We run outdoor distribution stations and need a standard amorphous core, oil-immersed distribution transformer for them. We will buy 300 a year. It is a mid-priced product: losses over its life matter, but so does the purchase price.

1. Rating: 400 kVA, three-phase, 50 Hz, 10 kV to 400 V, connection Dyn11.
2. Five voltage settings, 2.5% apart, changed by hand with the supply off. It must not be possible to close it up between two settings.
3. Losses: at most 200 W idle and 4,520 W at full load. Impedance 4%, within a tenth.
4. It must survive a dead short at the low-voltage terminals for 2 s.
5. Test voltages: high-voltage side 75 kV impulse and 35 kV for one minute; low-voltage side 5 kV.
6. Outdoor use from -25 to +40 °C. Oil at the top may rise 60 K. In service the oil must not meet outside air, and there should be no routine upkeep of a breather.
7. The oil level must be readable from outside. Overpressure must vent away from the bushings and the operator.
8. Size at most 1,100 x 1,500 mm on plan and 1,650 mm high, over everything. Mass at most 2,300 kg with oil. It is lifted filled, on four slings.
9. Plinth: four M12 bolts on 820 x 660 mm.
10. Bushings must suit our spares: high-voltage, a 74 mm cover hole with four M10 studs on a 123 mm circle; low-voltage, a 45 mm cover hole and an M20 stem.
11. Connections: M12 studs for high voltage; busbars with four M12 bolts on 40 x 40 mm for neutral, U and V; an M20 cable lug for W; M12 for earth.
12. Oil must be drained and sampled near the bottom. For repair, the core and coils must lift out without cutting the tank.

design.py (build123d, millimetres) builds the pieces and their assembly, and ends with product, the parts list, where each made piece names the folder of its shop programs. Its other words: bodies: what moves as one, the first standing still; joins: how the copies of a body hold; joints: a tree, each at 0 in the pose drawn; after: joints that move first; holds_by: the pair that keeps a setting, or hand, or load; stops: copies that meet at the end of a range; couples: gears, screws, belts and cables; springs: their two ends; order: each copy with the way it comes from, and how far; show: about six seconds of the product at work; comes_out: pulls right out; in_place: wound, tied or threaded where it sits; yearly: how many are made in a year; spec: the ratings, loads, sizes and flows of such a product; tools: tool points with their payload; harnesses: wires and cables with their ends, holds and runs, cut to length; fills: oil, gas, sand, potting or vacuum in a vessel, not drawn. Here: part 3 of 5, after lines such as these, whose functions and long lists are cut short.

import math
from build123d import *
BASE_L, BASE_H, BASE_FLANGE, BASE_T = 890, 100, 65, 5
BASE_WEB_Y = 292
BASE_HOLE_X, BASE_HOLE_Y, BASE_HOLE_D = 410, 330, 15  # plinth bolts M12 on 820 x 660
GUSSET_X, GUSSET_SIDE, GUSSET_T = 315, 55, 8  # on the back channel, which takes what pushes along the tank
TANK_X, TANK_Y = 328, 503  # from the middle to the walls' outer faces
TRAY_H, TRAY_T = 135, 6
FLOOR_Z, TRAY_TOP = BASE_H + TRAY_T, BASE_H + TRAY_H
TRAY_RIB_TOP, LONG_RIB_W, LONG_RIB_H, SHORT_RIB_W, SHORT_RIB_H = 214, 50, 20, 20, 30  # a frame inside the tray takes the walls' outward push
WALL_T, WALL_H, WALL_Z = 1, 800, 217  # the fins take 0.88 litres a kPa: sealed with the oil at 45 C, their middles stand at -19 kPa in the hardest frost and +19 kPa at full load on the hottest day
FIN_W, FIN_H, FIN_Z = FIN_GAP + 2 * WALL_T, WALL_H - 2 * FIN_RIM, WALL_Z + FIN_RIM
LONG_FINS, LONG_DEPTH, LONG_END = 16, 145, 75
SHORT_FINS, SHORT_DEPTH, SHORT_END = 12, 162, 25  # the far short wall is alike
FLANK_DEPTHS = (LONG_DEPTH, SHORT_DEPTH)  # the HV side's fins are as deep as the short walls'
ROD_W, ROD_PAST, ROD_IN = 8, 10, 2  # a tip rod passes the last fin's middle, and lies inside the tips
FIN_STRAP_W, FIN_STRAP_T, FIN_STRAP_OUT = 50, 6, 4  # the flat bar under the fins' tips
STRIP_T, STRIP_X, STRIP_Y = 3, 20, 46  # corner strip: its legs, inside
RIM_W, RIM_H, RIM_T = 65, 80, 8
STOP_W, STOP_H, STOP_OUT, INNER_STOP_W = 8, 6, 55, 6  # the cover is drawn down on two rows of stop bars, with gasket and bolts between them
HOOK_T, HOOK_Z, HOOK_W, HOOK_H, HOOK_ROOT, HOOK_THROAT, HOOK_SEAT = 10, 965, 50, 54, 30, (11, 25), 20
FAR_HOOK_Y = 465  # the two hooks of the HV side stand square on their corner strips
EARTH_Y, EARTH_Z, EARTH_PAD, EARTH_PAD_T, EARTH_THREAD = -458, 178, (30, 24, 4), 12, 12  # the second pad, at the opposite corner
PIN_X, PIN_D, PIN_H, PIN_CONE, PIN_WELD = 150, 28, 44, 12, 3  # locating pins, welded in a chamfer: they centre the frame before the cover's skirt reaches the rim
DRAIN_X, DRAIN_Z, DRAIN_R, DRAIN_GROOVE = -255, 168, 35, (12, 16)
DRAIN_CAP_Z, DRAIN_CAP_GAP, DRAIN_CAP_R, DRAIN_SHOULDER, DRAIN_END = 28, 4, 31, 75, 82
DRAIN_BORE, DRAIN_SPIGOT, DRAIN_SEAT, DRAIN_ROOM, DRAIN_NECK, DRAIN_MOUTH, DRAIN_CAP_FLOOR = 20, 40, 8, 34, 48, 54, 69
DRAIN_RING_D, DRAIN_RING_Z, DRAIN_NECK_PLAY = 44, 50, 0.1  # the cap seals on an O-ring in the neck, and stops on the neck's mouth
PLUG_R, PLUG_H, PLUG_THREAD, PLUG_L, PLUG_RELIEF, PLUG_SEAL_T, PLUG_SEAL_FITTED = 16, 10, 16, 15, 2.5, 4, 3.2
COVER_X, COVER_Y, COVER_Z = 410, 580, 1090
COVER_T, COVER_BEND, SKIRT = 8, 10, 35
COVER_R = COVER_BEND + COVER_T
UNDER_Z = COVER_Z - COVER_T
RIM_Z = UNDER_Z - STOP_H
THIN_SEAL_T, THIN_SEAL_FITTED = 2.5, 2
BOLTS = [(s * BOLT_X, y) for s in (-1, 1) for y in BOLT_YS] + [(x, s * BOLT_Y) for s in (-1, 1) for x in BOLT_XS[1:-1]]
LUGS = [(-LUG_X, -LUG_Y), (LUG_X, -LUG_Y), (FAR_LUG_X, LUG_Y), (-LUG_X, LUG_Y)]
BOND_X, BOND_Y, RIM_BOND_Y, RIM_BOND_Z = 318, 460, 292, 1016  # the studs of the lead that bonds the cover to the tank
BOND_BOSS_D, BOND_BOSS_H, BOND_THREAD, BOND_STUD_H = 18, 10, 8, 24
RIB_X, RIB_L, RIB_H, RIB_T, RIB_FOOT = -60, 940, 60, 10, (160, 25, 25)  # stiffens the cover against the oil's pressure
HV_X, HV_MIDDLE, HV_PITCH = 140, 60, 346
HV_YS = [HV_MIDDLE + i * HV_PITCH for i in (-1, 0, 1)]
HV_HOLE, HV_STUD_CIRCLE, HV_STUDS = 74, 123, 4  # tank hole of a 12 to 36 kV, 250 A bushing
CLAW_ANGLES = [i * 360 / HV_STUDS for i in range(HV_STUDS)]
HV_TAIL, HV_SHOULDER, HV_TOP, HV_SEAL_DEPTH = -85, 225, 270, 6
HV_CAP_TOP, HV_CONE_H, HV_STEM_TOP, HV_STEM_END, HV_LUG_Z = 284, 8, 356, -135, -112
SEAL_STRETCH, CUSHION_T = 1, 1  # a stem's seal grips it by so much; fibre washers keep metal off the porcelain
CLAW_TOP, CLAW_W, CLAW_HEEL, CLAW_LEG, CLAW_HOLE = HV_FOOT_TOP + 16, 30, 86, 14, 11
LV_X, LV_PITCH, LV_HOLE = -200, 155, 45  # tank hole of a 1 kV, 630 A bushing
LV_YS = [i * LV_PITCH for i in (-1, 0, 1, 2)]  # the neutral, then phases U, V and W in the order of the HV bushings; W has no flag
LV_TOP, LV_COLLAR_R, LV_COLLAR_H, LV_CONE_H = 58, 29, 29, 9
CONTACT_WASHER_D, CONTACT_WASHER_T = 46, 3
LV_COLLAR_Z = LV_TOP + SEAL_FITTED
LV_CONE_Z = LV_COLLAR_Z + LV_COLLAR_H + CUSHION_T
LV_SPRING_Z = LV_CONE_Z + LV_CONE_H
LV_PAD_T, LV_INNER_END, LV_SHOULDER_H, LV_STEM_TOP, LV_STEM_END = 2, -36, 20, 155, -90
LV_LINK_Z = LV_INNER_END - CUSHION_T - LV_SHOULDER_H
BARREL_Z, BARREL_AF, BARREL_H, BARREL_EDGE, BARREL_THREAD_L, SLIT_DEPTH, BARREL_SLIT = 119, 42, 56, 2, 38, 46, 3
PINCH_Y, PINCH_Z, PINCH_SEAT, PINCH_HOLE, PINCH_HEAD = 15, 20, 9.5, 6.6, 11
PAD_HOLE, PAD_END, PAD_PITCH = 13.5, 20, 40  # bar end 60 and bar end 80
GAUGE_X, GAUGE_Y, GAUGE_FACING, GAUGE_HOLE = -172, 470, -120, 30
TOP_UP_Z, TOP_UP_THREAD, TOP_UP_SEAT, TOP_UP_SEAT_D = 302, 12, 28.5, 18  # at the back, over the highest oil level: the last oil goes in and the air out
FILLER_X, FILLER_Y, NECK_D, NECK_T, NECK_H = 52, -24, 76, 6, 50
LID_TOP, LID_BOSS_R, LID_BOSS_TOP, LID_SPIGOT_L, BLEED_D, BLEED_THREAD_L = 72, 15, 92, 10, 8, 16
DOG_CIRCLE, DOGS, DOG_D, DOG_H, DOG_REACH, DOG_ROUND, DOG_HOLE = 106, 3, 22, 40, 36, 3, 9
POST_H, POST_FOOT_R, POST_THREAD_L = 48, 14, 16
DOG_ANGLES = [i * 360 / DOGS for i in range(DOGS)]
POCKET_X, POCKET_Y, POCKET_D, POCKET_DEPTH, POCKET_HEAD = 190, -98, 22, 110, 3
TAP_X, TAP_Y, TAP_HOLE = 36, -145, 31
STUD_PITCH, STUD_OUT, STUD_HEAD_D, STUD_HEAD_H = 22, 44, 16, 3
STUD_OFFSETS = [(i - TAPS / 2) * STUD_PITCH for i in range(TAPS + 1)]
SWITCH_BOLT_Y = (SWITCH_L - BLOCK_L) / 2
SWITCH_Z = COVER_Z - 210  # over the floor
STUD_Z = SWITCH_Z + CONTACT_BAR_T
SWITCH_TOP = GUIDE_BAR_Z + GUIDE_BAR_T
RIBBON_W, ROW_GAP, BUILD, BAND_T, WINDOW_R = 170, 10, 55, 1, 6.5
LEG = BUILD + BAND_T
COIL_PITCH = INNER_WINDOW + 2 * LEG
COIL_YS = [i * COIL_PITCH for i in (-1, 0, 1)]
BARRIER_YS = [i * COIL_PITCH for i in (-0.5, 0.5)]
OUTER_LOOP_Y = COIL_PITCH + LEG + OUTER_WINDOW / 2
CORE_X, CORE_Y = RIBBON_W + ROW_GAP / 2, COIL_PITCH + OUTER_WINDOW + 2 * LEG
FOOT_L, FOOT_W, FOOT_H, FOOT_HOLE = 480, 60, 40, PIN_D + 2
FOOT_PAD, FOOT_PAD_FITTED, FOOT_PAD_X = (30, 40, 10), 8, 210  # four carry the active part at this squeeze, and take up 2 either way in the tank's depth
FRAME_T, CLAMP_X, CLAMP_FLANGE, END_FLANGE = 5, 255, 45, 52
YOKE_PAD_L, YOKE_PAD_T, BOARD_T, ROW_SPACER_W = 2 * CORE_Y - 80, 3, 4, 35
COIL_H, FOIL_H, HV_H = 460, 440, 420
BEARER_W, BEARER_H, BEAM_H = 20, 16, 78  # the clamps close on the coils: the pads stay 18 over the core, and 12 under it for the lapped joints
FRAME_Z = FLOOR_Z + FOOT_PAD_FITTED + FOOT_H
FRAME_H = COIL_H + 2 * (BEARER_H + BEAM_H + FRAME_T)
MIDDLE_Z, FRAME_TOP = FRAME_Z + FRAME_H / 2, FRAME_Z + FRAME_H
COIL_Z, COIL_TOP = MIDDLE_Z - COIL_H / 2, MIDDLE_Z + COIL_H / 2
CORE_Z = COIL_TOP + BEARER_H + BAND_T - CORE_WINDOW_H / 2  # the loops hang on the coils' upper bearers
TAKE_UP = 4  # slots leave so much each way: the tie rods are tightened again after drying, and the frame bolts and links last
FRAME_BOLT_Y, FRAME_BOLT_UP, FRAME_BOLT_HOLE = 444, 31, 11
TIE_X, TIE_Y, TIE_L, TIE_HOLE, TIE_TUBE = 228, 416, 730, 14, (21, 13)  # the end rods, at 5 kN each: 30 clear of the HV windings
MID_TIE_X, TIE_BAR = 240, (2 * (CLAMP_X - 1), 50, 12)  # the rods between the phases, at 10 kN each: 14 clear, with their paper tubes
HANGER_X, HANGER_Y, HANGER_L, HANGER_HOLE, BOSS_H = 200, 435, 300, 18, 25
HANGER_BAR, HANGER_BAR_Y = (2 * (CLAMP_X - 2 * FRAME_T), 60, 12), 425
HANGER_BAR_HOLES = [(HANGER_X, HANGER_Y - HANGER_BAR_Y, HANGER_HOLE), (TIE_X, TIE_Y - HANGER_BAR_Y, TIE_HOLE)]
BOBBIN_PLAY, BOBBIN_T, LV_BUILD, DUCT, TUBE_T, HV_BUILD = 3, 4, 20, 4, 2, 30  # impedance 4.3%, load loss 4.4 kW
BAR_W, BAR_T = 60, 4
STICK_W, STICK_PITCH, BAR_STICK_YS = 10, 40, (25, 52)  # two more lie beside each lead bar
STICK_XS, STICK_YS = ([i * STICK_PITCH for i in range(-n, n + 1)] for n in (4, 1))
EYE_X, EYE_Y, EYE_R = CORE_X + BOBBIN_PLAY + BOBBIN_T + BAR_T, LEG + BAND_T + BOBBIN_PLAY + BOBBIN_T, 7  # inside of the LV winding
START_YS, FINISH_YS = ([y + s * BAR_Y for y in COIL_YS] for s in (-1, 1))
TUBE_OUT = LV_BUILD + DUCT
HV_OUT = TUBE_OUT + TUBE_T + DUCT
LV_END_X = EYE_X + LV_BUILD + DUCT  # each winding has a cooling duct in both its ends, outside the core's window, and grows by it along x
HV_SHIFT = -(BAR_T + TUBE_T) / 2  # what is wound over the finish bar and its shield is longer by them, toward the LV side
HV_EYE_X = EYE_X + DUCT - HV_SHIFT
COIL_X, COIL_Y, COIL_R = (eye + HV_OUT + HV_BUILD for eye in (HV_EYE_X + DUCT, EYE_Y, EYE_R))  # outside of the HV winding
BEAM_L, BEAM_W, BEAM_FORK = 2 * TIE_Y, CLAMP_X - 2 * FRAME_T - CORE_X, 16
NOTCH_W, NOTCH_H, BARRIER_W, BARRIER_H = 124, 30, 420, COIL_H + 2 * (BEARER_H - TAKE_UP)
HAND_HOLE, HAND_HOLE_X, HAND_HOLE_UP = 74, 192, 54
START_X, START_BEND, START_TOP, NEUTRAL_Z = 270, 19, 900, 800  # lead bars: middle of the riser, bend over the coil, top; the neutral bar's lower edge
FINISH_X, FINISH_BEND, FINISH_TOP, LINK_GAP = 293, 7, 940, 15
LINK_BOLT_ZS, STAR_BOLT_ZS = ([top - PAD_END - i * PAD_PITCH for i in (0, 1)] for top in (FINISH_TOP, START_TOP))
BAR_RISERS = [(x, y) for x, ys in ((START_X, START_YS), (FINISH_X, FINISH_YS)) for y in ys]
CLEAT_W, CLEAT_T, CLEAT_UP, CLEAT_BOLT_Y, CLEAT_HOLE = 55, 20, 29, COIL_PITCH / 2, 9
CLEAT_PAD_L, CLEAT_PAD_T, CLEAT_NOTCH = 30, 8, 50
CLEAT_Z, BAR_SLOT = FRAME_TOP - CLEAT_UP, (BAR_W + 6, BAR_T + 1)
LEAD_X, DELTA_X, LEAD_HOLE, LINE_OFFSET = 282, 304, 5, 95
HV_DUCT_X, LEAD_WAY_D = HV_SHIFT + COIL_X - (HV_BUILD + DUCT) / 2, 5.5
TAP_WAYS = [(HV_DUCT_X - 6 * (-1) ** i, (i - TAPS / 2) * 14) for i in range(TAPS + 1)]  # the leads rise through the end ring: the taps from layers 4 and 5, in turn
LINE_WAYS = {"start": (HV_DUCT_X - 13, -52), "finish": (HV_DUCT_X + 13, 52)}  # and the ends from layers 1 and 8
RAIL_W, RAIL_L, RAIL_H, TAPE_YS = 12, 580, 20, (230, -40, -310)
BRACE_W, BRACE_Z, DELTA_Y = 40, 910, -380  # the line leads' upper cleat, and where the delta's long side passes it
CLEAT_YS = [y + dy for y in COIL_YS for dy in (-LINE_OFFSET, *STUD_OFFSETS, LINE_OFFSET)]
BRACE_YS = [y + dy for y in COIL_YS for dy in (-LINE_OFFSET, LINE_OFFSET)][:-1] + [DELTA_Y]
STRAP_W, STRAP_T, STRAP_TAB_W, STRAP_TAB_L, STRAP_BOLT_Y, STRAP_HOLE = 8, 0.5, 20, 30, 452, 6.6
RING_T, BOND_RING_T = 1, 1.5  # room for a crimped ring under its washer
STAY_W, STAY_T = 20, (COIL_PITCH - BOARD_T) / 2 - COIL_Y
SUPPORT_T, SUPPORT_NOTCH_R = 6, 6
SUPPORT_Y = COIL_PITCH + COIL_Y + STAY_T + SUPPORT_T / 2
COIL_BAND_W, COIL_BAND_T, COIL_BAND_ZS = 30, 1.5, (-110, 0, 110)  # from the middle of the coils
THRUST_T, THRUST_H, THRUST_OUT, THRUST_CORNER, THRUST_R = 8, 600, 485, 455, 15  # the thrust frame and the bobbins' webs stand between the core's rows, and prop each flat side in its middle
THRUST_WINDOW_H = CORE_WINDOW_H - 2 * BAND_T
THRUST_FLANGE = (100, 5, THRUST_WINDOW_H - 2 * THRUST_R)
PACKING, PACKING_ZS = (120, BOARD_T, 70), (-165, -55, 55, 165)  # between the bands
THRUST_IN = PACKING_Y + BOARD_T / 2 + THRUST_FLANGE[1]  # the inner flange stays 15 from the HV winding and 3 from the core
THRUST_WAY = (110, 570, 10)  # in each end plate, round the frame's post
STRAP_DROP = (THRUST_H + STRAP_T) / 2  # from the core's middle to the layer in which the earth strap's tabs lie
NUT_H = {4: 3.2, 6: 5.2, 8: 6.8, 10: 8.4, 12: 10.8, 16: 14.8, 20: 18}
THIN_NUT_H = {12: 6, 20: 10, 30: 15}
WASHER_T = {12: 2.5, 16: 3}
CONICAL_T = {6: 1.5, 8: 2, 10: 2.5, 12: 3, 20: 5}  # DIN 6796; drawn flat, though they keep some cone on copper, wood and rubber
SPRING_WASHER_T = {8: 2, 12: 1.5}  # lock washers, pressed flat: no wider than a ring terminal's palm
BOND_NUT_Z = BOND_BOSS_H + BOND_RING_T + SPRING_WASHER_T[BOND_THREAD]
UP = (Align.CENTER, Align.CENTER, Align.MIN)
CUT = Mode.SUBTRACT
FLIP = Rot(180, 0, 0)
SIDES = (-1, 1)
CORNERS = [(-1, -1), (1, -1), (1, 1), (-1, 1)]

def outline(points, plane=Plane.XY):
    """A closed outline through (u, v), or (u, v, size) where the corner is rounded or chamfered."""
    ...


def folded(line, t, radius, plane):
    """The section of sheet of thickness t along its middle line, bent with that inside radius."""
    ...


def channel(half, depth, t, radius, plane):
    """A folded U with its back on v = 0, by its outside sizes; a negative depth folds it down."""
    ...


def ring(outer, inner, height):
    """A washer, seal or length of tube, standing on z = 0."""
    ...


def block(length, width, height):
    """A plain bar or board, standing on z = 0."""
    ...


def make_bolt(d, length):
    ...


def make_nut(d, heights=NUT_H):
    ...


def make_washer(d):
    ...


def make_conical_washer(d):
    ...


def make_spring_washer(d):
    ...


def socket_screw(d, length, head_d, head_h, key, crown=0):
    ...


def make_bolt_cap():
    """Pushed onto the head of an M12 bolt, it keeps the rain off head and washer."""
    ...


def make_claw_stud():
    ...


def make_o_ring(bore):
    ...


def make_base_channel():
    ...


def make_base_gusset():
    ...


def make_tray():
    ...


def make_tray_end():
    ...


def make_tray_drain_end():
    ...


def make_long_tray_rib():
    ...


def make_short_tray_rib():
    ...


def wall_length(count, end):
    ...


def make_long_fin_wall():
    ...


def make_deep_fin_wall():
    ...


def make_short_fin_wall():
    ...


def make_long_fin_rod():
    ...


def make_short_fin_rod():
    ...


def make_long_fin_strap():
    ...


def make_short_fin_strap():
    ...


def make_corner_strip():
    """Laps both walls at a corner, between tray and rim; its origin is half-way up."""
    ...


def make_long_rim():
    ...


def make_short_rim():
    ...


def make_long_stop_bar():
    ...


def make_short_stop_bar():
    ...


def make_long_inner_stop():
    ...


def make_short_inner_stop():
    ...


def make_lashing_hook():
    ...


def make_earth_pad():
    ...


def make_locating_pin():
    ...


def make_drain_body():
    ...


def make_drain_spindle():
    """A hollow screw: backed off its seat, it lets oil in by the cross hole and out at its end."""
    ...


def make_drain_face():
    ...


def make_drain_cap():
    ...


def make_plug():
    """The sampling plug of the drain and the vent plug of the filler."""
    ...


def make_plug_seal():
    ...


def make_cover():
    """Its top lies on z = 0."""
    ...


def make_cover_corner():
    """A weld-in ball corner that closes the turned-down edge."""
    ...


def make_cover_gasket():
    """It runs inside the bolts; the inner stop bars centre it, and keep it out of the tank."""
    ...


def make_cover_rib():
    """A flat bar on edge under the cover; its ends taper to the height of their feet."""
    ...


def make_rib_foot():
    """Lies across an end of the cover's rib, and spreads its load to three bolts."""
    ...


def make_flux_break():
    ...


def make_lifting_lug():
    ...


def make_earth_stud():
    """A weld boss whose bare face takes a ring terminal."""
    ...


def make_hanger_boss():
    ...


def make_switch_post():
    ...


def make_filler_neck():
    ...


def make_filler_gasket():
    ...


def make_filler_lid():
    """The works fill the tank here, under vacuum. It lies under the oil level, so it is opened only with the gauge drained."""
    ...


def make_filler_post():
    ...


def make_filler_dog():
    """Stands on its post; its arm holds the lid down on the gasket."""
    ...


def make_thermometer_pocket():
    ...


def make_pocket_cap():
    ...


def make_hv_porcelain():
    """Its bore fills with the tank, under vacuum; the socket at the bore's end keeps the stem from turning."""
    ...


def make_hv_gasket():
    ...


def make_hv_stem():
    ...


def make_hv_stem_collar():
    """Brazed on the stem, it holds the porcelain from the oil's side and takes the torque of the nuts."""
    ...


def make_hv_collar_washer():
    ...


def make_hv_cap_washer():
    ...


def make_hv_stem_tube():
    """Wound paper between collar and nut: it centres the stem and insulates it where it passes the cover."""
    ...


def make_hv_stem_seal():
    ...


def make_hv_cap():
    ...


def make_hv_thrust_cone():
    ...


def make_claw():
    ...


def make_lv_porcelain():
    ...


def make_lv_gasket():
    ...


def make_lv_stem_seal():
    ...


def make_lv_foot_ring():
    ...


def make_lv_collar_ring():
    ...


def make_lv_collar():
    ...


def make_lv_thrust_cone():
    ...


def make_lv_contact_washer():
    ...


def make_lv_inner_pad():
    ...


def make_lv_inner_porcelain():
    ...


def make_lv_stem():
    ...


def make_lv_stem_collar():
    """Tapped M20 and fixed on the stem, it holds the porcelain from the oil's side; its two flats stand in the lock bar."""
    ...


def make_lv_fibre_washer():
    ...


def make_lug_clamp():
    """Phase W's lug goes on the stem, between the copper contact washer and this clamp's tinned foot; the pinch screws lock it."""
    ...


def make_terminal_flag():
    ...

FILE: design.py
def make_earth_strap():
    """Runs under the thrust frame, which it earths, with a tab in each of the eight loops; its foot is the core's one earth, on the lower clamp at z = 0."""
    high, low, half = CORE_Z - STRAP_DROP - FRAME_Z - FRAME_T, STRAP_T / 2, STRAP_TAB_W / 2
    knee = STRAP_BOLT_Y - STRAP_TAB_W
    with BuildPart() as p:
        extrude(folded([(-OUTER_LOOP_Y - half, high), (knee, high), (knee, low), (STRAP_BOLT_Y + half, low)], STRAP_T, 1, Plane.YZ), CORE_X, both=True)
        with BuildSketch():
            Rectangle(STRAP_W, 2 * CORE_Y)
            with Locations(*[(0, y) for y in (-OUTER_LOOP_Y, *BARRIER_YS, OUTER_LOOP_Y)]):
                Rectangle(ROW_GAP + 2 * STRAP_TAB_L, STRAP_TAB_W)
            with Locations((0, STRAP_BOLT_Y)):
                Rectangle(STRAP_TAB_W, STRAP_TAB_W)
                Circle(STRAP_HOLE / 2, mode=CUT)
        extrude(amount=LEG, mode=Mode.INTERSECT)
    return p.part


# ================================================================ coils
def coil_ring(start, end, height, half_x):
    """What lies from start to end outside the coil's eye, taken as that long."""
    with BuildPart() as p:
        with BuildSketch():
            RectangleRounded(2 * (half_x + end), 2 * (EYE_Y + end), EYE_R + end)
            RectangleRounded(2 * (half_x + start), 2 * (EYE_Y + start), EYE_R + start, mode=CUT)
        extrude(amount=height)
    return p.part


def ducted_ring(start, build, height, half_x):
    """A winding or its end ring: half-way through the build, the turns pass over sticks that leave an oil duct at each end."""
    half = start + build / 2
    with BuildPart() as p:
        with BuildSketch():
            RectangleRounded(2 * (half_x + start + build + DUCT), 2 * (EYE_Y + start + build), EYE_R + start + build)
            RectangleRounded(2 * (half_x + start), 2 * (EYE_Y + start), EYE_R + start, mode=CUT)
        extrude(amount=height)
        with BuildSketch():
            RectangleRounded(2 * (half_x + half + DUCT), 2 * (EYE_Y + half), EYE_R + half)
            RectangleRounded(2 * (half_x + half), 2 * (EYE_Y + half), EYE_R + half, mode=CUT)
            Rectangle(2 * COIL_X, 2 * (EYE_Y + half - DUCT), mode=Mode.INTERSECT)
        extrude(amount=height, mode=CUT)
    return p.part


def make_bobbin():
    """The glass-epoxy former on which the foil is wound tight; the start bar lies on one of its ends, and a spacer on the other."""
    return coil_ring(-BOBBIN_T, 0, COIL_H, EYE_X - BAR_T)


def make_bobbin_web():
    """Stands across the bobbin, so that a short circuit presses the LV winding's flat sides on each other and not on the core."""
    return block(THRUST_T, 2 * (EYE_Y - BOBBIN_T), COIL_H)


def make_bar_shield():
    """Covers the finish bar and the sticks beside it; the whole duct is built over it."""
    return block(TUBE_T, 2 * (EYE_Y - EYE_R), COIL_H)


def make_bobbin_spacer():
    return block(BAR_T, 2 * (EYE_Y - EYE_R), COIL_H)


def make_lv_winding():
    return ducted_ring(0, LV_BUILD, FOIL_H, EYE_X)


def make_lv_end_ring():
    return ducted_ring(0, LV_BUILD, (COIL_H - FOIL_H) / 2, EYE_X)


def make_duct_stick():
    return block(STICK_W, DUCT, COIL_H)


def duct_corner(start, longer=0):
    """Fills a corner of the duct that begins so far outside the eye, and bears the pull of the turns; its origin is the corner's centre, half-way up."""
    r = EYE_R + start
    with BuildPart() as p:
        with BuildSketch():
            with BuildLine():
                RadiusArc((0, r), (r, 0), r)
                Line((r, 0), (longer + r + DUCT, 0))
                RadiusArc((longer, r + DUCT), (longer + r + DUCT, 0), r + DUCT)
                if longer:
                    Line((longer, r + DUCT), (0, r + DUCT))
                Line((0, r + DUCT), (0, r))
            make_face()
        extrude(amount=COIL_H / 2, both=True)
    return p.part


def make_inner_duct_corner():
    return duct_corner(LV_BUILD)


def make_thick_duct_corner():
    """On the LV side it rises to the sticks on the finish bar's shield."""
    return duct_corner(LV_BUILD, BAR_T + TUBE_T)


def make_outer_duct_corner():
    return duct_corner(HV_OUT - DUCT)


def make_barrier_tube():
    return coil_ring(TUBE_OUT, TUBE_OUT + TUBE_T, COIL_H, HV_EYE_X)


def make_hv_winding():
    return ducted_ring(HV_OUT, HV_BUILD, HV_H, HV_EYE_X)


def make_hv_end_ring():
    return ducted_ring(HV_OUT, HV_BUILD, (COIL_H - HV_H) / 2, HV_EYE_X)


def make_hv_lead_ring():
    """The upper end ring: its strip is parted round the eight leads, which rise from their layers in paper tubes."""
    with BuildPart() as p:
        add(make_hv_end_ring())
        with Locations(*[(x - HV_SHIFT, y) for x, y in (*TAP_WAYS, *LINE_WAYS.values())]):
            Hole(LEAD_WAY_D / 2)
    return p.part


def make_coil_bearer():
    """Runs through the core's window on a winding's long side. It takes the clamping there, and keeps the ducts' mouths open under beam and yoke."""
    return block(2 * (CORE_X + BEAM_W), BEARER_W, BEARER_H)


def make_coil_band():
    """Resin-glass tape, wound round all three coils and both support plates: it holds the flat sides in when a short circuit pushes them outward."""
    flat, corner, back = COIL_X - COIL_R, COIL_PITCH + COIL_Y - COIL_R, SUPPORT_Y + SUPPORT_T / 2
    wrap = math.asin(COIL_R / (back - corner))  # round a coil's corner, until it runs straight to the plate
    knee = corner + COIL_R * math.tan(wrap / 2)
    side = [(flat, -back), (COIL_X, -knee, COIL_R), (COIL_X, knee, COIL_R), (flat, back)]
    inside = outline(side + [(-x, -y, *radius) for x, y, *radius in side])
    with BuildPart() as p:
        with BuildSketch():
            add(inside)
            offset(amount=COIL_BAND_T)
            add(inside, mode=CUT)
        extrude(amount=COIL_BAND_W / 2, both=True)
    return p.part


def make_coil_stay():
    """Backs a coil's flat side in line with its duct sticks, and leaves the oil a way up."""
    return block(STAY_W, STAY_T, COIL_H)

def band_notches():
    with BuildSketch(Plane.XZ) as s:
        with Locations(*[(side * BARRIER_W / 2, z) for side in SIDES for z in COIL_BAND_ZS]):
            RectangleRounded(BARRIER_W - 2 * (COIL_X - COIL_R), COIL_BAND_W + 2 * SUPPORT_NOTCH_R, SUPPORT_NOTCH_R)
    return s.sketch


def make_support_plate():
    """Backs an outer coil and parts it from the core's outer leg; the bands lie in its notches."""
    with BuildPart() as p:
        Box(BARRIER_W, SUPPORT_T, BARRIER_H)
        extrude(band_notches(), SUPPORT_T, both=True, mode=CUT)
    return p.part


def make_thrust_frame():
    """One closed plate round all three coils. A short circuit pushes on each post with 106 kN, which its two ties carry to the other: none goes into bolts, clamps or core."""
    post = [(THRUST_CORNER, -THRUST_H / 2, 5), (THRUST_OUT, -THRUST_FLANGE[2] / 2), (THRUST_OUT, THRUST_FLANGE[2] / 2), (THRUST_CORNER, THRUST_H / 2, 5)]
    with BuildPart() as p:
        extrude(outline(post + [(-y, -z, *radius) for y, z, *radius in post], Plane.YZ), THRUST_T / 2, both=True)
        with BuildSketch(Plane.YZ):
            RectangleRounded(2 * THRUST_IN, THRUST_WINDOW_H, THRUST_R)
        extrude(amount=THRUST_T, both=True, mode=CUT)
    return p.part


def make_thrust_flange():
    """Welded on both edges of each post, it makes an I-beam of it."""
    return block(*THRUST_FLANGE)


def make_thrust_packing():
    """Picked for thickness, and driven in between support plate and flange."""
    return block(*PACKING)


def make_phase_barrier():
    return block(BARRIER_W, BOARD_T, BARRIER_H)


# ---------------------------------------------------------------- LV bars; x and z are the product's
def lead_bar(inside, riser, bend, top):
    with BuildPart() as p:
        line = [(-inside, MIDDLE_Z - FOIL_H / 2), (-inside, COIL_TOP + bend), (-riser, COIL_TOP + bend), (-riser, top)]
        extrude(folded(line, BAR_T, BAR_T, Plane.XZ), BAR_W / 2, both=True)
    return p.part


def lap_holes(riser, heights, take_up=0, ys=(0,)):
    with BuildSketch(Plane.YZ.offset(-riser)) as s:  # bar end 60
        with Locations(*[(y, z) for y in ys for z in heights]):
            if take_up:
                SlotCenterToCenter(2 * take_up, PAD_HOLE, rotation=90)
            else:
                Circle(PAD_HOLE / 2)
    return s.sketch


def make_start_bar():
    with BuildPart() as p:
        add(lead_bar(EYE_X - BAR_T / 2, START_X, START_BEND, START_TOP))
        extrude(lap_holes(START_X, STAR_BOLT_ZS), 2 * BAR_T, both=True, mode=CUT)
    return p.part


def make_finish_bar():
    with BuildPart() as p:
        add(lead_bar(LV_END_X + BAR_T / 2, FINISH_X, FINISH_BEND, FINISH_TOP))
        extrude(lap_holes(FINISH_X, LINK_BOLT_ZS), 2 * BAR_T, both=True, mode=CUT)
    return p.part


def stem_link(riser, blank, stem_y):
    """Cut to that (y, z) outline, it laps a lead bar's inner face and folds over to a bushing's stem."""
    x, z = BAR_T - riser, COVER_Z + LV_LINK_Z - BAR_T / 2
    with BuildPart() as p:
        extrude(folded([(x, COIL_TOP), (x, z), (LV_X + 26, z)], BAR_T, BAR_T, Plane.XZ), TANK_Y, both=True)
        extrude(outline(blank, Plane.YZ), TANK_X, both=True, mode=Mode.INTERSECT)
        with Locations((LV_X, stem_y, z)):
            Cylinder(10.5, 2 * BAR_T, mode=CUT)
    return p.part


def phase_link(phase, band_z=FINISH_TOP - BAR_W):
    """From its lap on the finish bar it runs along y, with its lower edge at that height, and rises to its bushing."""
    shift, half = LV_YS[phase + 1] - FINISH_YS[phase], BAR_W / 2
    foot = LINK_BOLT_ZS[-1] - PAD_END
    blank = [(-half, foot), (half, foot), (half, band_z, 5), (shift + half, band_z, 10), (shift + half, COVER_Z),
             (shift - half, COVER_Z), (shift - half, band_z + BAR_W, 5), (-half, band_z + BAR_W, 10)]
    with BuildPart() as p:
        add(stem_link(FINISH_X, blank, shift))
        extrude(lap_holes(FINISH_X, LINK_BOLT_ZS, TAKE_UP), 2 * BAR_T, both=True, mode=CUT)
    return p.part


def make_phase_link_u():
    return phase_link(0, FINISH_TOP + LINK_GAP)  # it passes over phase V's lap


def make_phase_link_v():
    return phase_link(1)


def make_phase_link_w():
    return phase_link(2)


def make_neutral_bar():
    """The star point: it passes under the link bolts, and rises to a bolted lap on each start bar and to its bushing."""
    def tab(y, height):
        return [(y + half, top, 5), (y + half, height), (y - half, height), (y - half, top, 5)]

    stem, half, top, (u, v, w) = LV_YS[0], BAR_W / 2, NEUTRAL_Z + BAR_W, START_YS
    blank = [(u - half, NEUTRAL_Z, 3), (w + half, NEUTRAL_Z, 3), *tab(w, START_TOP)[1:], *tab(v, START_TOP), *tab(stem, COVER_Z), *tab(u, START_TOP)[:-1]]
    with BuildPart() as p:
        add(stem_link(START_X, blank, stem))
        extrude(lap_holes(START_X, STAR_BOLT_ZS, TAKE_UP, START_YS), 2 * BAR_T, both=True, mode=CUT)
    return p.part


def cleat(length):
    """Its back, on x = 0, is notched for the pads of the upper clamp, and bolted to them."""
    with BuildPart() as p:
        Box(CLEAT_W, length, CLEAT_T, align=(Align.MIN, Align.CENTER, Align.CENTER))
        with GridLocations(0, 2 * CLEAT_BOLT_Y, 1, 2):
            Cylinder(CLEAT_HOLE / 2, 2 * CLEAT_W, rotation=(0, 90, 0), mode=CUT)
        with BuildSketch():
            with GridLocations(0, 2 * CLEAT_BOLT_Y, 1, 2):
                SlotOverall(CLEAT_NOTCH, 2 * CLEAT_PAD_T, rotation=90)
        extrude(amount=CLEAT_T, both=True, mode=CUT)
    return p.part


def make_lv_cleat():
    with BuildPart() as p:
        add(cleat(2 * (COIL_PITCH + BAR_W)))
        with BuildSketch():
            with Locations(*[(x - CLAMP_X, -y) for x, y in BAR_RISERS]):
                SlotOverall(*BAR_SLOT, rotation=90)
        extrude(amount=CLEAT_T, both=True, mode=CUT)
    return p.part


def make_hv_cleat():
    with BuildPart() as p:
        add(cleat(2 * (COIL_PITCH + LINE_OFFSET + 23)))
        with Locations(*[(LEAD_X - CLAMP_X, y) for y in CLEAT_YS]):
            Hole(LEAD_HOLE / 2)
    return p.part


def make_delta_rail():
    """Carries the delta's long side over the earthed bolts of the HV cleat."""
    return block(RAIL_W, RAIL_L, RAIL_H)


def make_lead_brace():
    """Spans the two hangers of the HV side, and holds the six line leads."""
    with BuildPart() as p:
        Box(BRACE_W, 2 * HANGER_Y + 60, CLEAT_T)
        with GridLocations(0, 2 * HANGER_Y, 1, 2):
            Hole(HANGER_HOLE / 2)
        with Locations(*[(0, y) for y in BRACE_YS]):
            Hole(LEAD_HOLE / 2)
    return p.part


# ================================================================ frame
def make_coil_beam():
    """Carries the coils' bearers past the core, which takes no load; oil and leads pass its notches, and the tie rods its forked ends and two grooves."""
    with BuildPart() as p:
        with BuildSketch(Plane.YZ.offset(CORE_X)):
            Rectangle(BEAM_L, BEAM_H, align=(Align.CENTER, Align.MIN))
            with Locations(*[(y, BEAM_H) for y in COIL_YS]):
                Rectangle(NOTCH_W, 2 * NOTCH_H, mode=CUT)
        extrude(amount=BEAM_W)
        with Locations(*[(TIE_X, s * TIE_Y) for s in SIDES]):
            Hole(BEAM_FORK / 2)
        with Locations(*[(MID_TIE_X, y) for y in BARRIER_YS]):
            Box(BEAM_FORK, BEAM_FORK, BEAM_H, align=UP, mode=CUT)
    return p.part


def make_tie_tube():
    """Wound paper round a tie rod, where it passes the HV winding."""
    return ring(*TIE_TUBE, BARRIER_H)


def frame_clamp():
    with BuildPart() as p:
        extrude(channel(CLAMP_X, CLAMP_FLANGE, FRAME_T, FRAME_T, Plane.XZ), CORE_Y + BOARD_T - FRAME_T, both=True)
        with GridLocations(2 * TIE_X, 2 * TIE_Y, 2, 2):
            Hole(TIE_HOLE / 2)
        with Locations(*[(0, s * FRAME_BOLT_Y, FRAME_BOLT_UP) for s in SIDES]):
            Cylinder(FRAME_BOLT_HOLE / 2, 2 * TANK_X, rotation=(0, 90, 0), mode=CUT)
    return p.part


def lower_clamp_blank():
    with BuildPart() as p:
        add(frame_clamp())
        with Locations((0, STRAP_BOLT_Y)):
            Hole(STRAP_HOLE / 2)
    return p.part


def upper_clamp_blank():
    with BuildPart() as p:
        add(frame_clamp())
        with GridLocations(2 * HANGER_X, 2 * HANGER_Y, 2, 2):
            Hole(HANGER_HOLE / 2)
        with Locations(*[(0, s * CLEAT_BOLT_Y, CLEAT_UP) for s in SIDES]):
            Cylinder(CLEAT_HOLE / 2, 2 * TANK_X, rotation=(0, 90, 0), mode=CUT)
    return p.part


def drilled_clamp(blank):
    """The holes of the rods between the phases touch the bends, so they are drilled after folding."""
    with BuildPart() as p:
        add(blank)
        with GridLocations(2 * MID_TIE_X, COIL_PITCH, 2, 2):
            Hole(TIE_HOLE / 2)
    return p.part


def make_lower_clamp():
    return drilled_clamp(lower_clamp_blank())


def make_upper_clamp():
    return drilled_clamp(upper_clamp_blank())


def make_tie_bar():
    """Welded across a clamp between two phases, it seats the nuts of two tie rods and carries their pull to the beams."""
    with BuildPart() as p:
        Box(*TIE_BAR, align=UP)
        with GridLocations(2 * MID_TIE_X, 0, 2, 1):
            Hole(TIE_HOLE / 2)
    return p.part


def make_hanger_bar():
    """Welded across the upper clamp, it carries the pull of two hangers to the tie rods and the flanges."""
    with BuildPart() as p:
        Box(*HANGER_BAR, align=UP)
        for x, y, d in HANGER_BAR_HOLES:
            with Locations(*[(s * x, y) for s in SIDES]):
                Hole(d / 2)
    return p.part


def make_cleat_pad():
    """Welded on the upper clamp's flange, it takes a cleat's bolt."""
    with BuildPart() as p:
        Box(CLEAT_T, CLEAT_PAD_L, CLEAT_PAD_T, align=UP)
        Hole(4)  # M8
    return p.part


def make_end_plate():
    """Its back lies on y = 0, and its flanges lap those of the clamps."""
    with BuildPart() as p:
        extrude(channel(CLAMP_X + FRAME_T, -END_FLANGE, FRAME_T, FRAME_T, Plane.XY), FRAME_H / 2, both=True)
        with BuildSketch(Plane.YZ):
            with Locations(*[(FRAME_BOLT_Y - CORE_Y - BOARD_T - FRAME_T, s * (FRAME_H / 2 - FRAME_BOLT_UP)) for s in SIDES]):
                SlotCenterToCenter(2 * TAKE_UP, FRAME_BOLT_HOLE, rotation=90)
        extrude(amount=TANK_X, both=True, mode=CUT)
        with BuildSketch(Plane.XZ):  # a spanner reaches the nuts inside through these
            with GridLocations(2 * HAND_HOLE_X, FRAME_H - 2 * HAND_HOLE_UP, 2, 2):
                RectangleRounded(HAND_HOLE, HAND_HOLE, 5)
        extrude(amount=FRAME_T, mode=CUT)
        with BuildSketch(Plane.XZ):
            RectangleRounded(*THRUST_WAY)
        extrude(amount=FRAME_T, mode=CUT)
    return p.part


def channel_bar(length, width, height):
    """A length of channel along x, with its back on z = 0."""
    with BuildPart() as p:
        Box(length, width, height, align=UP)
        with Locations((0, 0, FRAME_T)):
            Box(length, width - 2 * FRAME_T, height, align=UP, mode=CUT)
    return p.part


def make_frame_foot():
    with BuildPart() as p:
        add(channel_bar(FOOT_L, FOOT_W, FOOT_H))
        with Locations((PIN_X, 0)):
            Hole(FOOT_HOLE / 2)
    return p.part


def make_foot_pad():
    return block(*FOOT_PAD)


# ================================================================ places
def up(z):
    return Pos(0, 0, z)


def end_sticks(x, sides=SIDES, ys=STICK_YS):
    """The sticks of the end ducts that begin at that x."""
    return [Pos(s * (x + DUCT / 2), y) * Rot(0, 0, 90) for s in sides for y in ys]


def side_sticks(out):
    """The sticks of both long sides, from that far outside the eye."""
    return [Pos(x, s * (EYE_Y + out + DUCT / 2)) for s in SIDES for x in STICK_XS]


def mirrored(sx, sy):
    """Takes an upright prism, with its origin half-way up, from the corner at +x, +y to that one."""
    return Rot(90 - 90 * sy, 90 - 90 * sx, 0)


def duct_corners(coils, half_x, sides):
    """The corners of those coils' eyes, taken as that long."""
    return [at * up(COIL_H / 2) * mirrored(sx, sy) * Pos(half_x - EYE_R, EYE_Y - EYE_R) for at in coils for sx in sides for sy in SIDES]


OVER_BAR = Pos(HV_SHIFT, 0)
STICKS = {"on bobbin": end_sticks(EYE_X - BAR_T, [-1], BAR_STICK_YS),
          "in LV": end_sticks(EYE_X + LV_BUILD / 2),
          "on LV": side_sticks(LV_BUILD) + end_sticks(LV_END_X, [1]) + end_sticks(LV_END_X, [-1], [-y for y in BAR_STICK_YS]),
          "on shield": end_sticks(LV_END_X + BAR_T + TUBE_T, [-1]),
          "on tube": side_sticks(HV_OUT - DUCT) + [OVER_BAR * at for at in end_sticks(HV_EYE_X + HV_OUT - DUCT, [1, -1])],
          "in HV": [OVER_BAR * at for at in end_sticks(HV_EYE_X + HV_OUT + HV_BUILD / 2)]}
ENDS = [Rot(0, 0, 180), Rot(0, 0, 0)]  # what is drawn at +y goes to -y and +y; what is drawn at +x, to -x and +x
FLANKS = [Rot(0, 0, 90), Rot(0, 0, -90)]  # what is drawn at +y goes to -x and +x
LEVELS = [up(FRAME_Z), up(FRAME_TOP) * FLIP]  # the backs of the lower and the upper clamp
AT_LONG_WALL = [side * Pos(-wall_length(LONG_FINS, LONG_END) / 2, TANK_X - WALL_T, WALL_Z) for side in FLANKS]
AT_HV = [Pos(HV_X, y, COVER_Z) for y in HV_YS]
AT_CLAW = [at * Rot(0, 0, angle) for at in AT_HV for angle in CLAW_ANGLES]
AT_CLAW_STUD = [at * Pos(HV_STUD_CIRCLE / 2, 0) for at in AT_CLAW]
AT_LV = [Pos(LV_X, y, COVER_Z) for y in LV_YS]
AT_GAUGE = Pos(GAUGE_X, GAUGE_Y, COVER_Z) * Rot(0, 0, GAUGE_FACING)
AT_TOP_UP = AT_GAUGE * Pos(-TOP_UP_SEAT, 0, TOP_UP_Z) * Rot(0, -90, 0)
AT_TAP = Pos(TAP_X, TAP_Y, COVER_Z)
AT_TAP_STUD = [Pos(TAP_X + STUD_OUT, y + dy) for y in COIL_YS for dy in STUD_OFFSETS]
AT_BRIDGE = [Pos(TAP_X + STUD_OUT, y, STUD_Z + STUD_HEAD_H) for y in COIL_YS]
AT_SWITCH_BOLT = [Pos(TAP_X, s * SWITCH_BOLT_Y) for s in SIDES]
AT_FILLER = Pos(FILLER_X, FILLER_Y, COVER_Z)
AT_DOG = [AT_FILLER * Rot(0, 0, angle) * Pos(DOG_CIRCLE / 2, 0) for angle in DOG_ANGLES]
AT_POCKET = Pos(POCKET_X, POCKET_Y, COVER_Z)
AT_DRAIN = Pos(DRAIN_X, -TANK_Y - TRAY_T, DRAIN_Z) * Rot(90, 0, 0)
AT_BOND = [Pos(TANK_X + RIM_T, RIM_BOND_Y, RIM_BOND_Z) * Rot(0, 90, 0), Pos(BOND_X, BOND_Y, COVER_Z)]
AT_COIL = [Pos(0, y, COIL_Z) for y in COIL_YS]
AT_HV_COIL = [at * OVER_BAR for at in AT_COIL]
AT_STICK = [at * place for at in AT_COIL for places in STICKS.values() for place in places]
AT_INNER_LOOP, AT_OUTER_LOOP = ([row * Pos((RIBBON_W + ROW_GAP) / 2, s * y, CORE_Z) for row in ENDS for s in SIDES] for y in (COIL_PITCH / 2, OUTER_LOOP_Y))
AT_END_TIE, AT_MID_TIE = ([Pos(sx * x, sy * y) for sx, sy in CORNERS] for x, y in ((TIE_X, TIE_Y), (MID_TIE_X, COIL_PITCH / 2)))
AT_TIE = AT_END_TIE + AT_MID_TIE
AT_TIE_END = [at * level * FLIP * up(bar) for level, bars in zip(LEVELS, ((0, TIE_BAR[2]), (HANGER_BAR[2], TIE_BAR[2]))) for rods, bar in zip((AT_END_TIE, AT_MID_TIE), bars) for at in rods]
AT_HANGER = [Pos(sx * HANGER_X, sy * HANGER_Y) for sx, sy in CORNERS]
AT_HANGER_NUT = [at * face for face in (up(FRAME_TOP + HANGER_BAR[2]), up(FRAME_TOP - FRAME_T) * FLIP) for at in AT_HANGER]
AT_FRAME_BOLT = [Pos(sx * CLAMP_X, sy * FRAME_BOLT_Y, z) * Rot(0, 90 * sx, 0) for sx in SIDES for z in (FRAME_Z + FRAME_BOLT_UP, FRAME_TOP - FRAME_BOLT_UP) for sy in SIDES]
AT_CLEAT_BOLT = [side * Pos(CLAMP_X + CLEAT_W, s * CLEAT_BOLT_Y, CLEAT_Z) * Rot(0, 90, 0) for side in ENDS for s in SIDES]
AT_LINK_BOLT = [Pos(BAR_T / 2 - x, y, z) * Rot(0, -90, 0) for x, y in BAR_RISERS for z in (STAR_BOLT_ZS if x == START_X else LINK_BOLT_ZS)]
AT_STRAP = Pos(0, STRAP_BOLT_Y, FRAME_Z)
HV_WASHER_Z, TAP_WASHER_Z = HV_LUG_Z - 2 * RING_T - SPRING_WASHER_T[12], SWITCH_Z - NUT_H[6] - RING_T - CONICAL_T[6]  # under the leads' rings
CORNER_CROWN = STRIP_T * (2 - math.sqrt(2))  # from the walls' corner to the crown of the corner strip
AT_HOOK = [Pos(-TANK_X, s * TANK_Y, HOOK_Z) * Rot(0, 0, s * 135) * Pos(CORNER_CROWN, 0) for s in SIDES] + [Pos(TANK_X + STRIP_T, s * FAR_HOOK_Y, HOOK_Z) for s in SIDES]

if __name__ == "__main__":
    def copies(piece, places):
        return [place * piece for place in places]

    nut = {d: make_nut(d) for d in NUT_H}
    washer = {d: make_washer(d) for d in WASHER_T}
    hv_cap, lv_collar, claw = make_hv_cap(), make_lv_collar(), make_claw()
    assembly = Compound(children=[
        # tank
        up(BASE_H) * make_tray(),  # Tray-1
        Pos(0, TANK_Y + TRAY_T, BASE_H) * Rot(90, 0, 0) * make_tray_end(),  # Tray end-1
        Pos(0, -TANK_Y, BASE_H) * Rot(90, 0, 0) * make_tray_drain_end(),  # Tray drain end-1
        *copies(make_long_tray_rib(), [side * Pos(0, TANK_X - LONG_RIB_W / 2, TRAY_RIB_TOP - LONG_RIB_H) for side in FLANKS]),  # Long tray rib
        *copies(make_short_tray_rib(), [end * Pos(0, TANK_Y - SHORT_RIB_W / 2, TRAY_RIB_TOP - SHORT_RIB_H) for end in ENDS]),  # Short tray rib
        *copies(make_base_channel(), [end * Pos(0, BASE_WEB_Y) for end in ENDS]),  # Base channel
        *copies(make_base_gusset(), [Pos(s * GUSSET_X, BASE_WEB_Y, BASE_H) for s in SIDES]),  # Base gusset
        *copies(make_locating_pin(), [end * Pos(PIN_X, BASE_HOLE_Y, FLOOR_Z) for end in ENDS]),  # Locating pin
        AT_LONG_WALL[0] * make_long_fin_wall(),  # Long fin wall-1
        AT_LONG_WALL[1] * make_deep_fin_wall(),  # Deep fin wall-1
        *copies(make_short_fin_wall(), [end * Pos(-wall_length(SHORT_FINS, SHORT_END) / 2, TANK_Y - WALL_T, WALL_Z) for end in ENDS]),  # Short fin wall
        *copies(make_long_fin_rod(), [side * Pos(0, TANK_X + depth - ROD_IN, FIN_Z + FIN_H) for side, depth in zip(FLANKS, FLANK_DEPTHS)]),  # Long fin rod
        *copies(make_short_fin_rod(), [end * Pos(0, TANK_Y + SHORT_DEPTH - ROD_IN, FIN_Z + FIN_H + ROD_W / 2) * Rot(0, 90, 0) for end in ENDS]),  # Short fin rod
        *copies(make_long_fin_strap(), [side * Pos(0, TANK_X + depth + FIN_STRAP_OUT - FIN_STRAP_W / 2, FIN_Z - FIN_STRAP_T) for side, depth in zip(FLANKS, FLANK_DEPTHS)]),  # Long fin strap
        *copies(make_short_fin_strap(), [end * Pos(0, TANK_Y + SHORT_DEPTH + FIN_STRAP_OUT - FIN_STRAP_W / 2, FIN_Z - FIN_STRAP_T) for end in ENDS]),  # Short fin strap
        *copies(make_corner_strip(), [up((TRAY_TOP + RIM_Z - RIM_H) / 2) * mirrored(sx, sy) * Pos(TANK_X, TANK_Y) for sx, sy in CORNERS]),  # Corner strip
        *copies(make_long_rim(), [side * Pos(0, TANK_X, RIM_Z) * Rot(0, 180, 0) for side in FLANKS]),  # Long rim
        *copies(make_short_rim(), [end * Pos(0, TANK_Y, RIM_Z) * Rot(0, 180, 0) for end in ENDS]),  # Short rim
        *copies(make_long_stop_bar(), [side * Pos(0, TANK_X + STOP_OUT, RIM_Z) for side in FLANKS]),  # Long stop bar
        *copies(make_short_stop_bar(), [end * Pos(0, TANK_Y + STOP_OUT, RIM_Z) for end in ENDS]),  # Short stop bar
        *copies(make_long_inner_stop(), [side * Pos(0, TANK_X + INNER_STOP_W / 2, RIM_Z) for side in FLANKS]),  # Long inner stop
        *copies(make_short_inner_stop(), [end * Pos(0, TANK_Y + INNER_STOP_W / 2, RIM_Z) for end in ENDS]),  # Short inner stop
        *copies(make_lashing_hook(), AT_HOOK),  # Lashing hook
        *copies(make_earth_pad(), [side * Pos(EARTH_Y, TANK_X + TRAY_T, EARTH_Z) * Rot(-90, 0, 0) for side in FLANKS]),  # Earth pad
        # drain
        AT_DRAIN * make_drain_body(),  # Drain body-1
        AT_DRAIN * make_drain_spindle(),  # Drain spindle-1
        AT_DRAIN * up(DRAIN_SEAT + THIN_SEAL_FITTED) * make_drain_face(),  # Drain face-1
        AT_DRAIN * up(DRAIN_RING_Z) * make_o_ring(DRAIN_RING_D),  # Drain O-ring-1
        AT_DRAIN * make_drain_cap(),  # Drain cap-1
        *copies(make_plug_seal(), [AT_DRAIN * up(DRAIN_END), AT_FILLER * up(LID_BOSS_TOP)]),  # Plug seal
        *copies(make_plug(), [AT_DRAIN * up(DRAIN_END + PLUG_SEAL_FITTED), AT_FILLER * up(LID_BOSS_TOP + PLUG_SEAL_FITTED)]),  # Plug
        # cover
        up(RIM_Z) * make_cover_gasket(),  # Cover gasket-1
        up(COVER_Z) * make_cover(),  # Cover-1
        *copies(make_cover_corner(), [Pos(sx * (COVER_X - COVER_R), sy * (COVER_Y - COVER_R), COVER_Z) * Rot(0, 0, 180 + 90 * i) for i, (sx, sy) in enumerate(CORNERS)]),  # Cover corner
        Pos(RIB_X, 0, UNDER_Z) * make_cover_rib(),  # Cover rib-1
        *copies(make_rib_foot(), [Pos(RIB_X, s * (RIB_L + RIB_FOOT[1]) / 2, UNDER_Z) * FLIP for s in SIDES]),  # Rib foot
        *copies(make_flux_break(), [Pos(LV_X, y + LV_PITCH / 2, UNDER_Z) for y in LV_YS[:-1]]),  # Flux break
        *copies(make_lifting_lug(), [Pos(x, y, COVER_Z) for x, y in LUGS]),  # Lifting lug
        *copies(make_hanger_boss(), [at * up(UNDER_Z - BOSS_H) for at in AT_HANGER]),  # Hanger boss
        *copies(make_switch_post(), [at * up(SWITCH_TOP) for at in AT_SWITCH_BOLT]),  # Switch post
        *copies(washer[12], [Pos(x, y, z) for z in (COVER_Z, RIM_Z - RIM_T - WASHER_T[12]) for x, y in BOLTS]),  # Cover washer
        *copies(make_bolt(12, 60), [Pos(x, y, COVER_Z + WASHER_T[12]) for x, y in BOLTS]),  # Cover bolt
        *copies(nut[12], [Pos(x, y, RIM_Z - RIM_T - WASHER_T[12]) * FLIP for x, y in BOLTS]),  # Cover nut
        *copies(make_bolt_cap(), [Pos(x, y, COVER_Z) for x, y in BOLTS]),  # Bolt cap
        *copies(make_earth_stud(), AT_BOND),  # Earth stud
        *copies(make_spring_washer(BOND_THREAD), [at * up(BOND_BOSS_H + BOND_RING_T) for at in AT_BOND]),  # Earth stud washer
        *copies(nut[BOND_THREAD], [at * up(BOND_NUT_Z) for at in AT_BOND]),  # Earth stud nut
        # filler and thermometer pocket
        AT_FILLER * make_filler_neck(),  # Filler neck-1
        AT_FILLER * up(NECK_H) * make_filler_gasket(),  # Filler gasket-1

        AT_FILLER * make_filler_lid(),  # Filler lid-1
        *copies(make_filler_post(), AT_DOG),  # Filler post
        *copies(make_filler_dog(), [at * up(POST_H) for at in AT_DOG]),  # Filler dog
        *copies(socket_screw(8, 50, 14, 4.4, 5, 3.5), [at * up(POST_H + DOG_H) for at in AT_DOG]),  # Dog screw
        AT_POCKET * make_thermometer_pocket(),  # Thermometer pocket-1
        AT_POCKET * make_pocket_cap(),  # Pocket cap-1
        # HV bushings
        *copies(make_hv_gasket(), AT_HV),  # HV gasket
        *copies(make_hv_porcelain(), AT_HV),  # HV porcelain
        *copies(make_hv_stem(), AT_HV),  # HV stem
        *copies(make_hv_stem_collar(), [at * up(HV_SHOULDER) * FLIP for at in AT_HV]),  # HV stem collar
        *copies(make_hv_collar_washer(), [at * up(HV_SHOULDER) for at in AT_HV]),  # HV collar washer
        *copies(make_hv_cap_washer(), [at * up(HV_TOP - CUSHION_T) for at in AT_HV]),  # HV cap washer
        *copies(make_hv_stem_tube(), [at * up(HV_LUG_Z + NUT_H[12]) for at in AT_HV]),  # HV stem tube
        *copies(make_hv_stem_seal(), [at * up(HV_TOP - HV_SEAL_DEPTH) for at in AT_HV]),  # HV stem seal
        AT_HV[0] * hv_cap,  # Yellow HV cap-1
        AT_HV[1] * hv_cap,  # Green HV cap-1
        AT_HV[2] * hv_cap,  # Red HV cap-1
        *copies(make_hv_thrust_cone(), [at * up(HV_CAP_TOP) for at in AT_HV]),  # HV thrust cone
        *copies(nut[12], [at * up(z) for z in (HV_CAP_TOP + HV_CONE_H, HV_STEM_TOP - NUT_H[12] - 1, HV_LUG_Z, HV_WASHER_Z - NUT_H[12]) for at in AT_HV]),  # HV nut
        *copies(make_conical_washer(12), [at * up(HV_CAP_TOP + HV_CONE_H + NUT_H[12]) for at in AT_HV]),  # HV conical washer
        *copies(make_spring_washer(12), [at * up(HV_WASHER_Z) for at in AT_HV]),  # HV spring washer
        *copies(make_claw_stud(), AT_CLAW_STUD),  # Claw stud
        *copies(claw, AT_CLAW[:2 * HV_STUDS]),  # Yellow claw
        *copies(claw, AT_CLAW[2 * HV_STUDS:]),  # Black claw
        *copies(make_conical_washer(10), [at * up(CLAW_TOP) for at in AT_CLAW_STUD]),  # Claw washer
        *copies(nut[10], [at * up(CLAW_TOP + CONICAL_T[10]) * Rot(0, 0, 30) for at in AT_CLAW_STUD]),  # Claw nut
        # LV bushings
        *copies(make_lv_gasket(), AT_LV),  # LV gasket
        *copies(make_lv_foot_ring(), AT_LV),  # LV foot ring
        *copies(make_lv_porcelain(), AT_LV),  # LV porcelain
        *copies(make_lv_stem_seal(), [at * up(LV_TOP) for at in AT_LV]),  # LV stem seal
        *copies(make_lv_collar_ring(), [at * up(LV_TOP) for at in AT_LV]),  # LV collar ring
        AT_LV[0] * up(LV_COLLAR_Z) * lv_collar,  # Brown LV collar-1
        AT_LV[1] * up(LV_COLLAR_Z) * lv_collar,  # Yellow LV collar-1
        AT_LV[2] * up(LV_COLLAR_Z) * lv_collar,  # Green LV collar-1
        AT_LV[3] * up(LV_COLLAR_Z) * lv_collar,  # Red LV collar-1
        *copies(make_lv_fibre_washer(), [at * up(z - CUSHION_T) for z in (LV_INNER_END, LV_CONE_Z) for at in AT_LV]),  # LV fibre washer
        *copies(make_lv_thrust_cone(), [at * up(LV_CONE_Z) for at in AT_LV]),  # LV thrust cone
        *copies(make_nut(20, THIN_NUT_H), [at * up(LV_SPRING_Z + CONICAL_T[20]) for at in AT_LV]),  # LV top nut
        *copies(make_lv_contact_washer(), [at * up(BARREL_Z - CONTACT_WASHER_T) for at in AT_LV]),  # LV contact washer
        *copies(make_conical_washer(20), [at * up(z) * FLIP for z in (LV_SPRING_Z + CONICAL_T[20], LV_LINK_Z - BAR_T) for at in AT_LV]),  # LV conical washer
        *copies(make_terminal_flag(), [at * up(BARREL_Z) for at in AT_LV[:3]]),  # Terminal flag
        AT_LV[3] * up(BARREL_Z) * make_lug_clamp(),  # Lug clamp-1
        *copies(socket_screw(6, 20, 10, 6, 5, 0.5), [at * Pos(-PINCH_SEAT, s * PINCH_Y, BARREL_Z + PINCH_Z) * Rot(0, -90, 0) for at in AT_LV for s in SIDES]),  # Pinch screw
        *copies(make_lv_inner_pad(), [at * up(-COVER_T - LV_PAD_T) for at in AT_LV]),  # LV inner pad
        *copies(make_lv_inner_porcelain(), AT_LV),  # LV inner porcelain
        *copies(make_lv_stem(), AT_LV),  # LV stem
        *copies(make_lv_stem_collar(), [at * up(LV_LINK_Z) for at in AT_LV]),  # LV stem collar
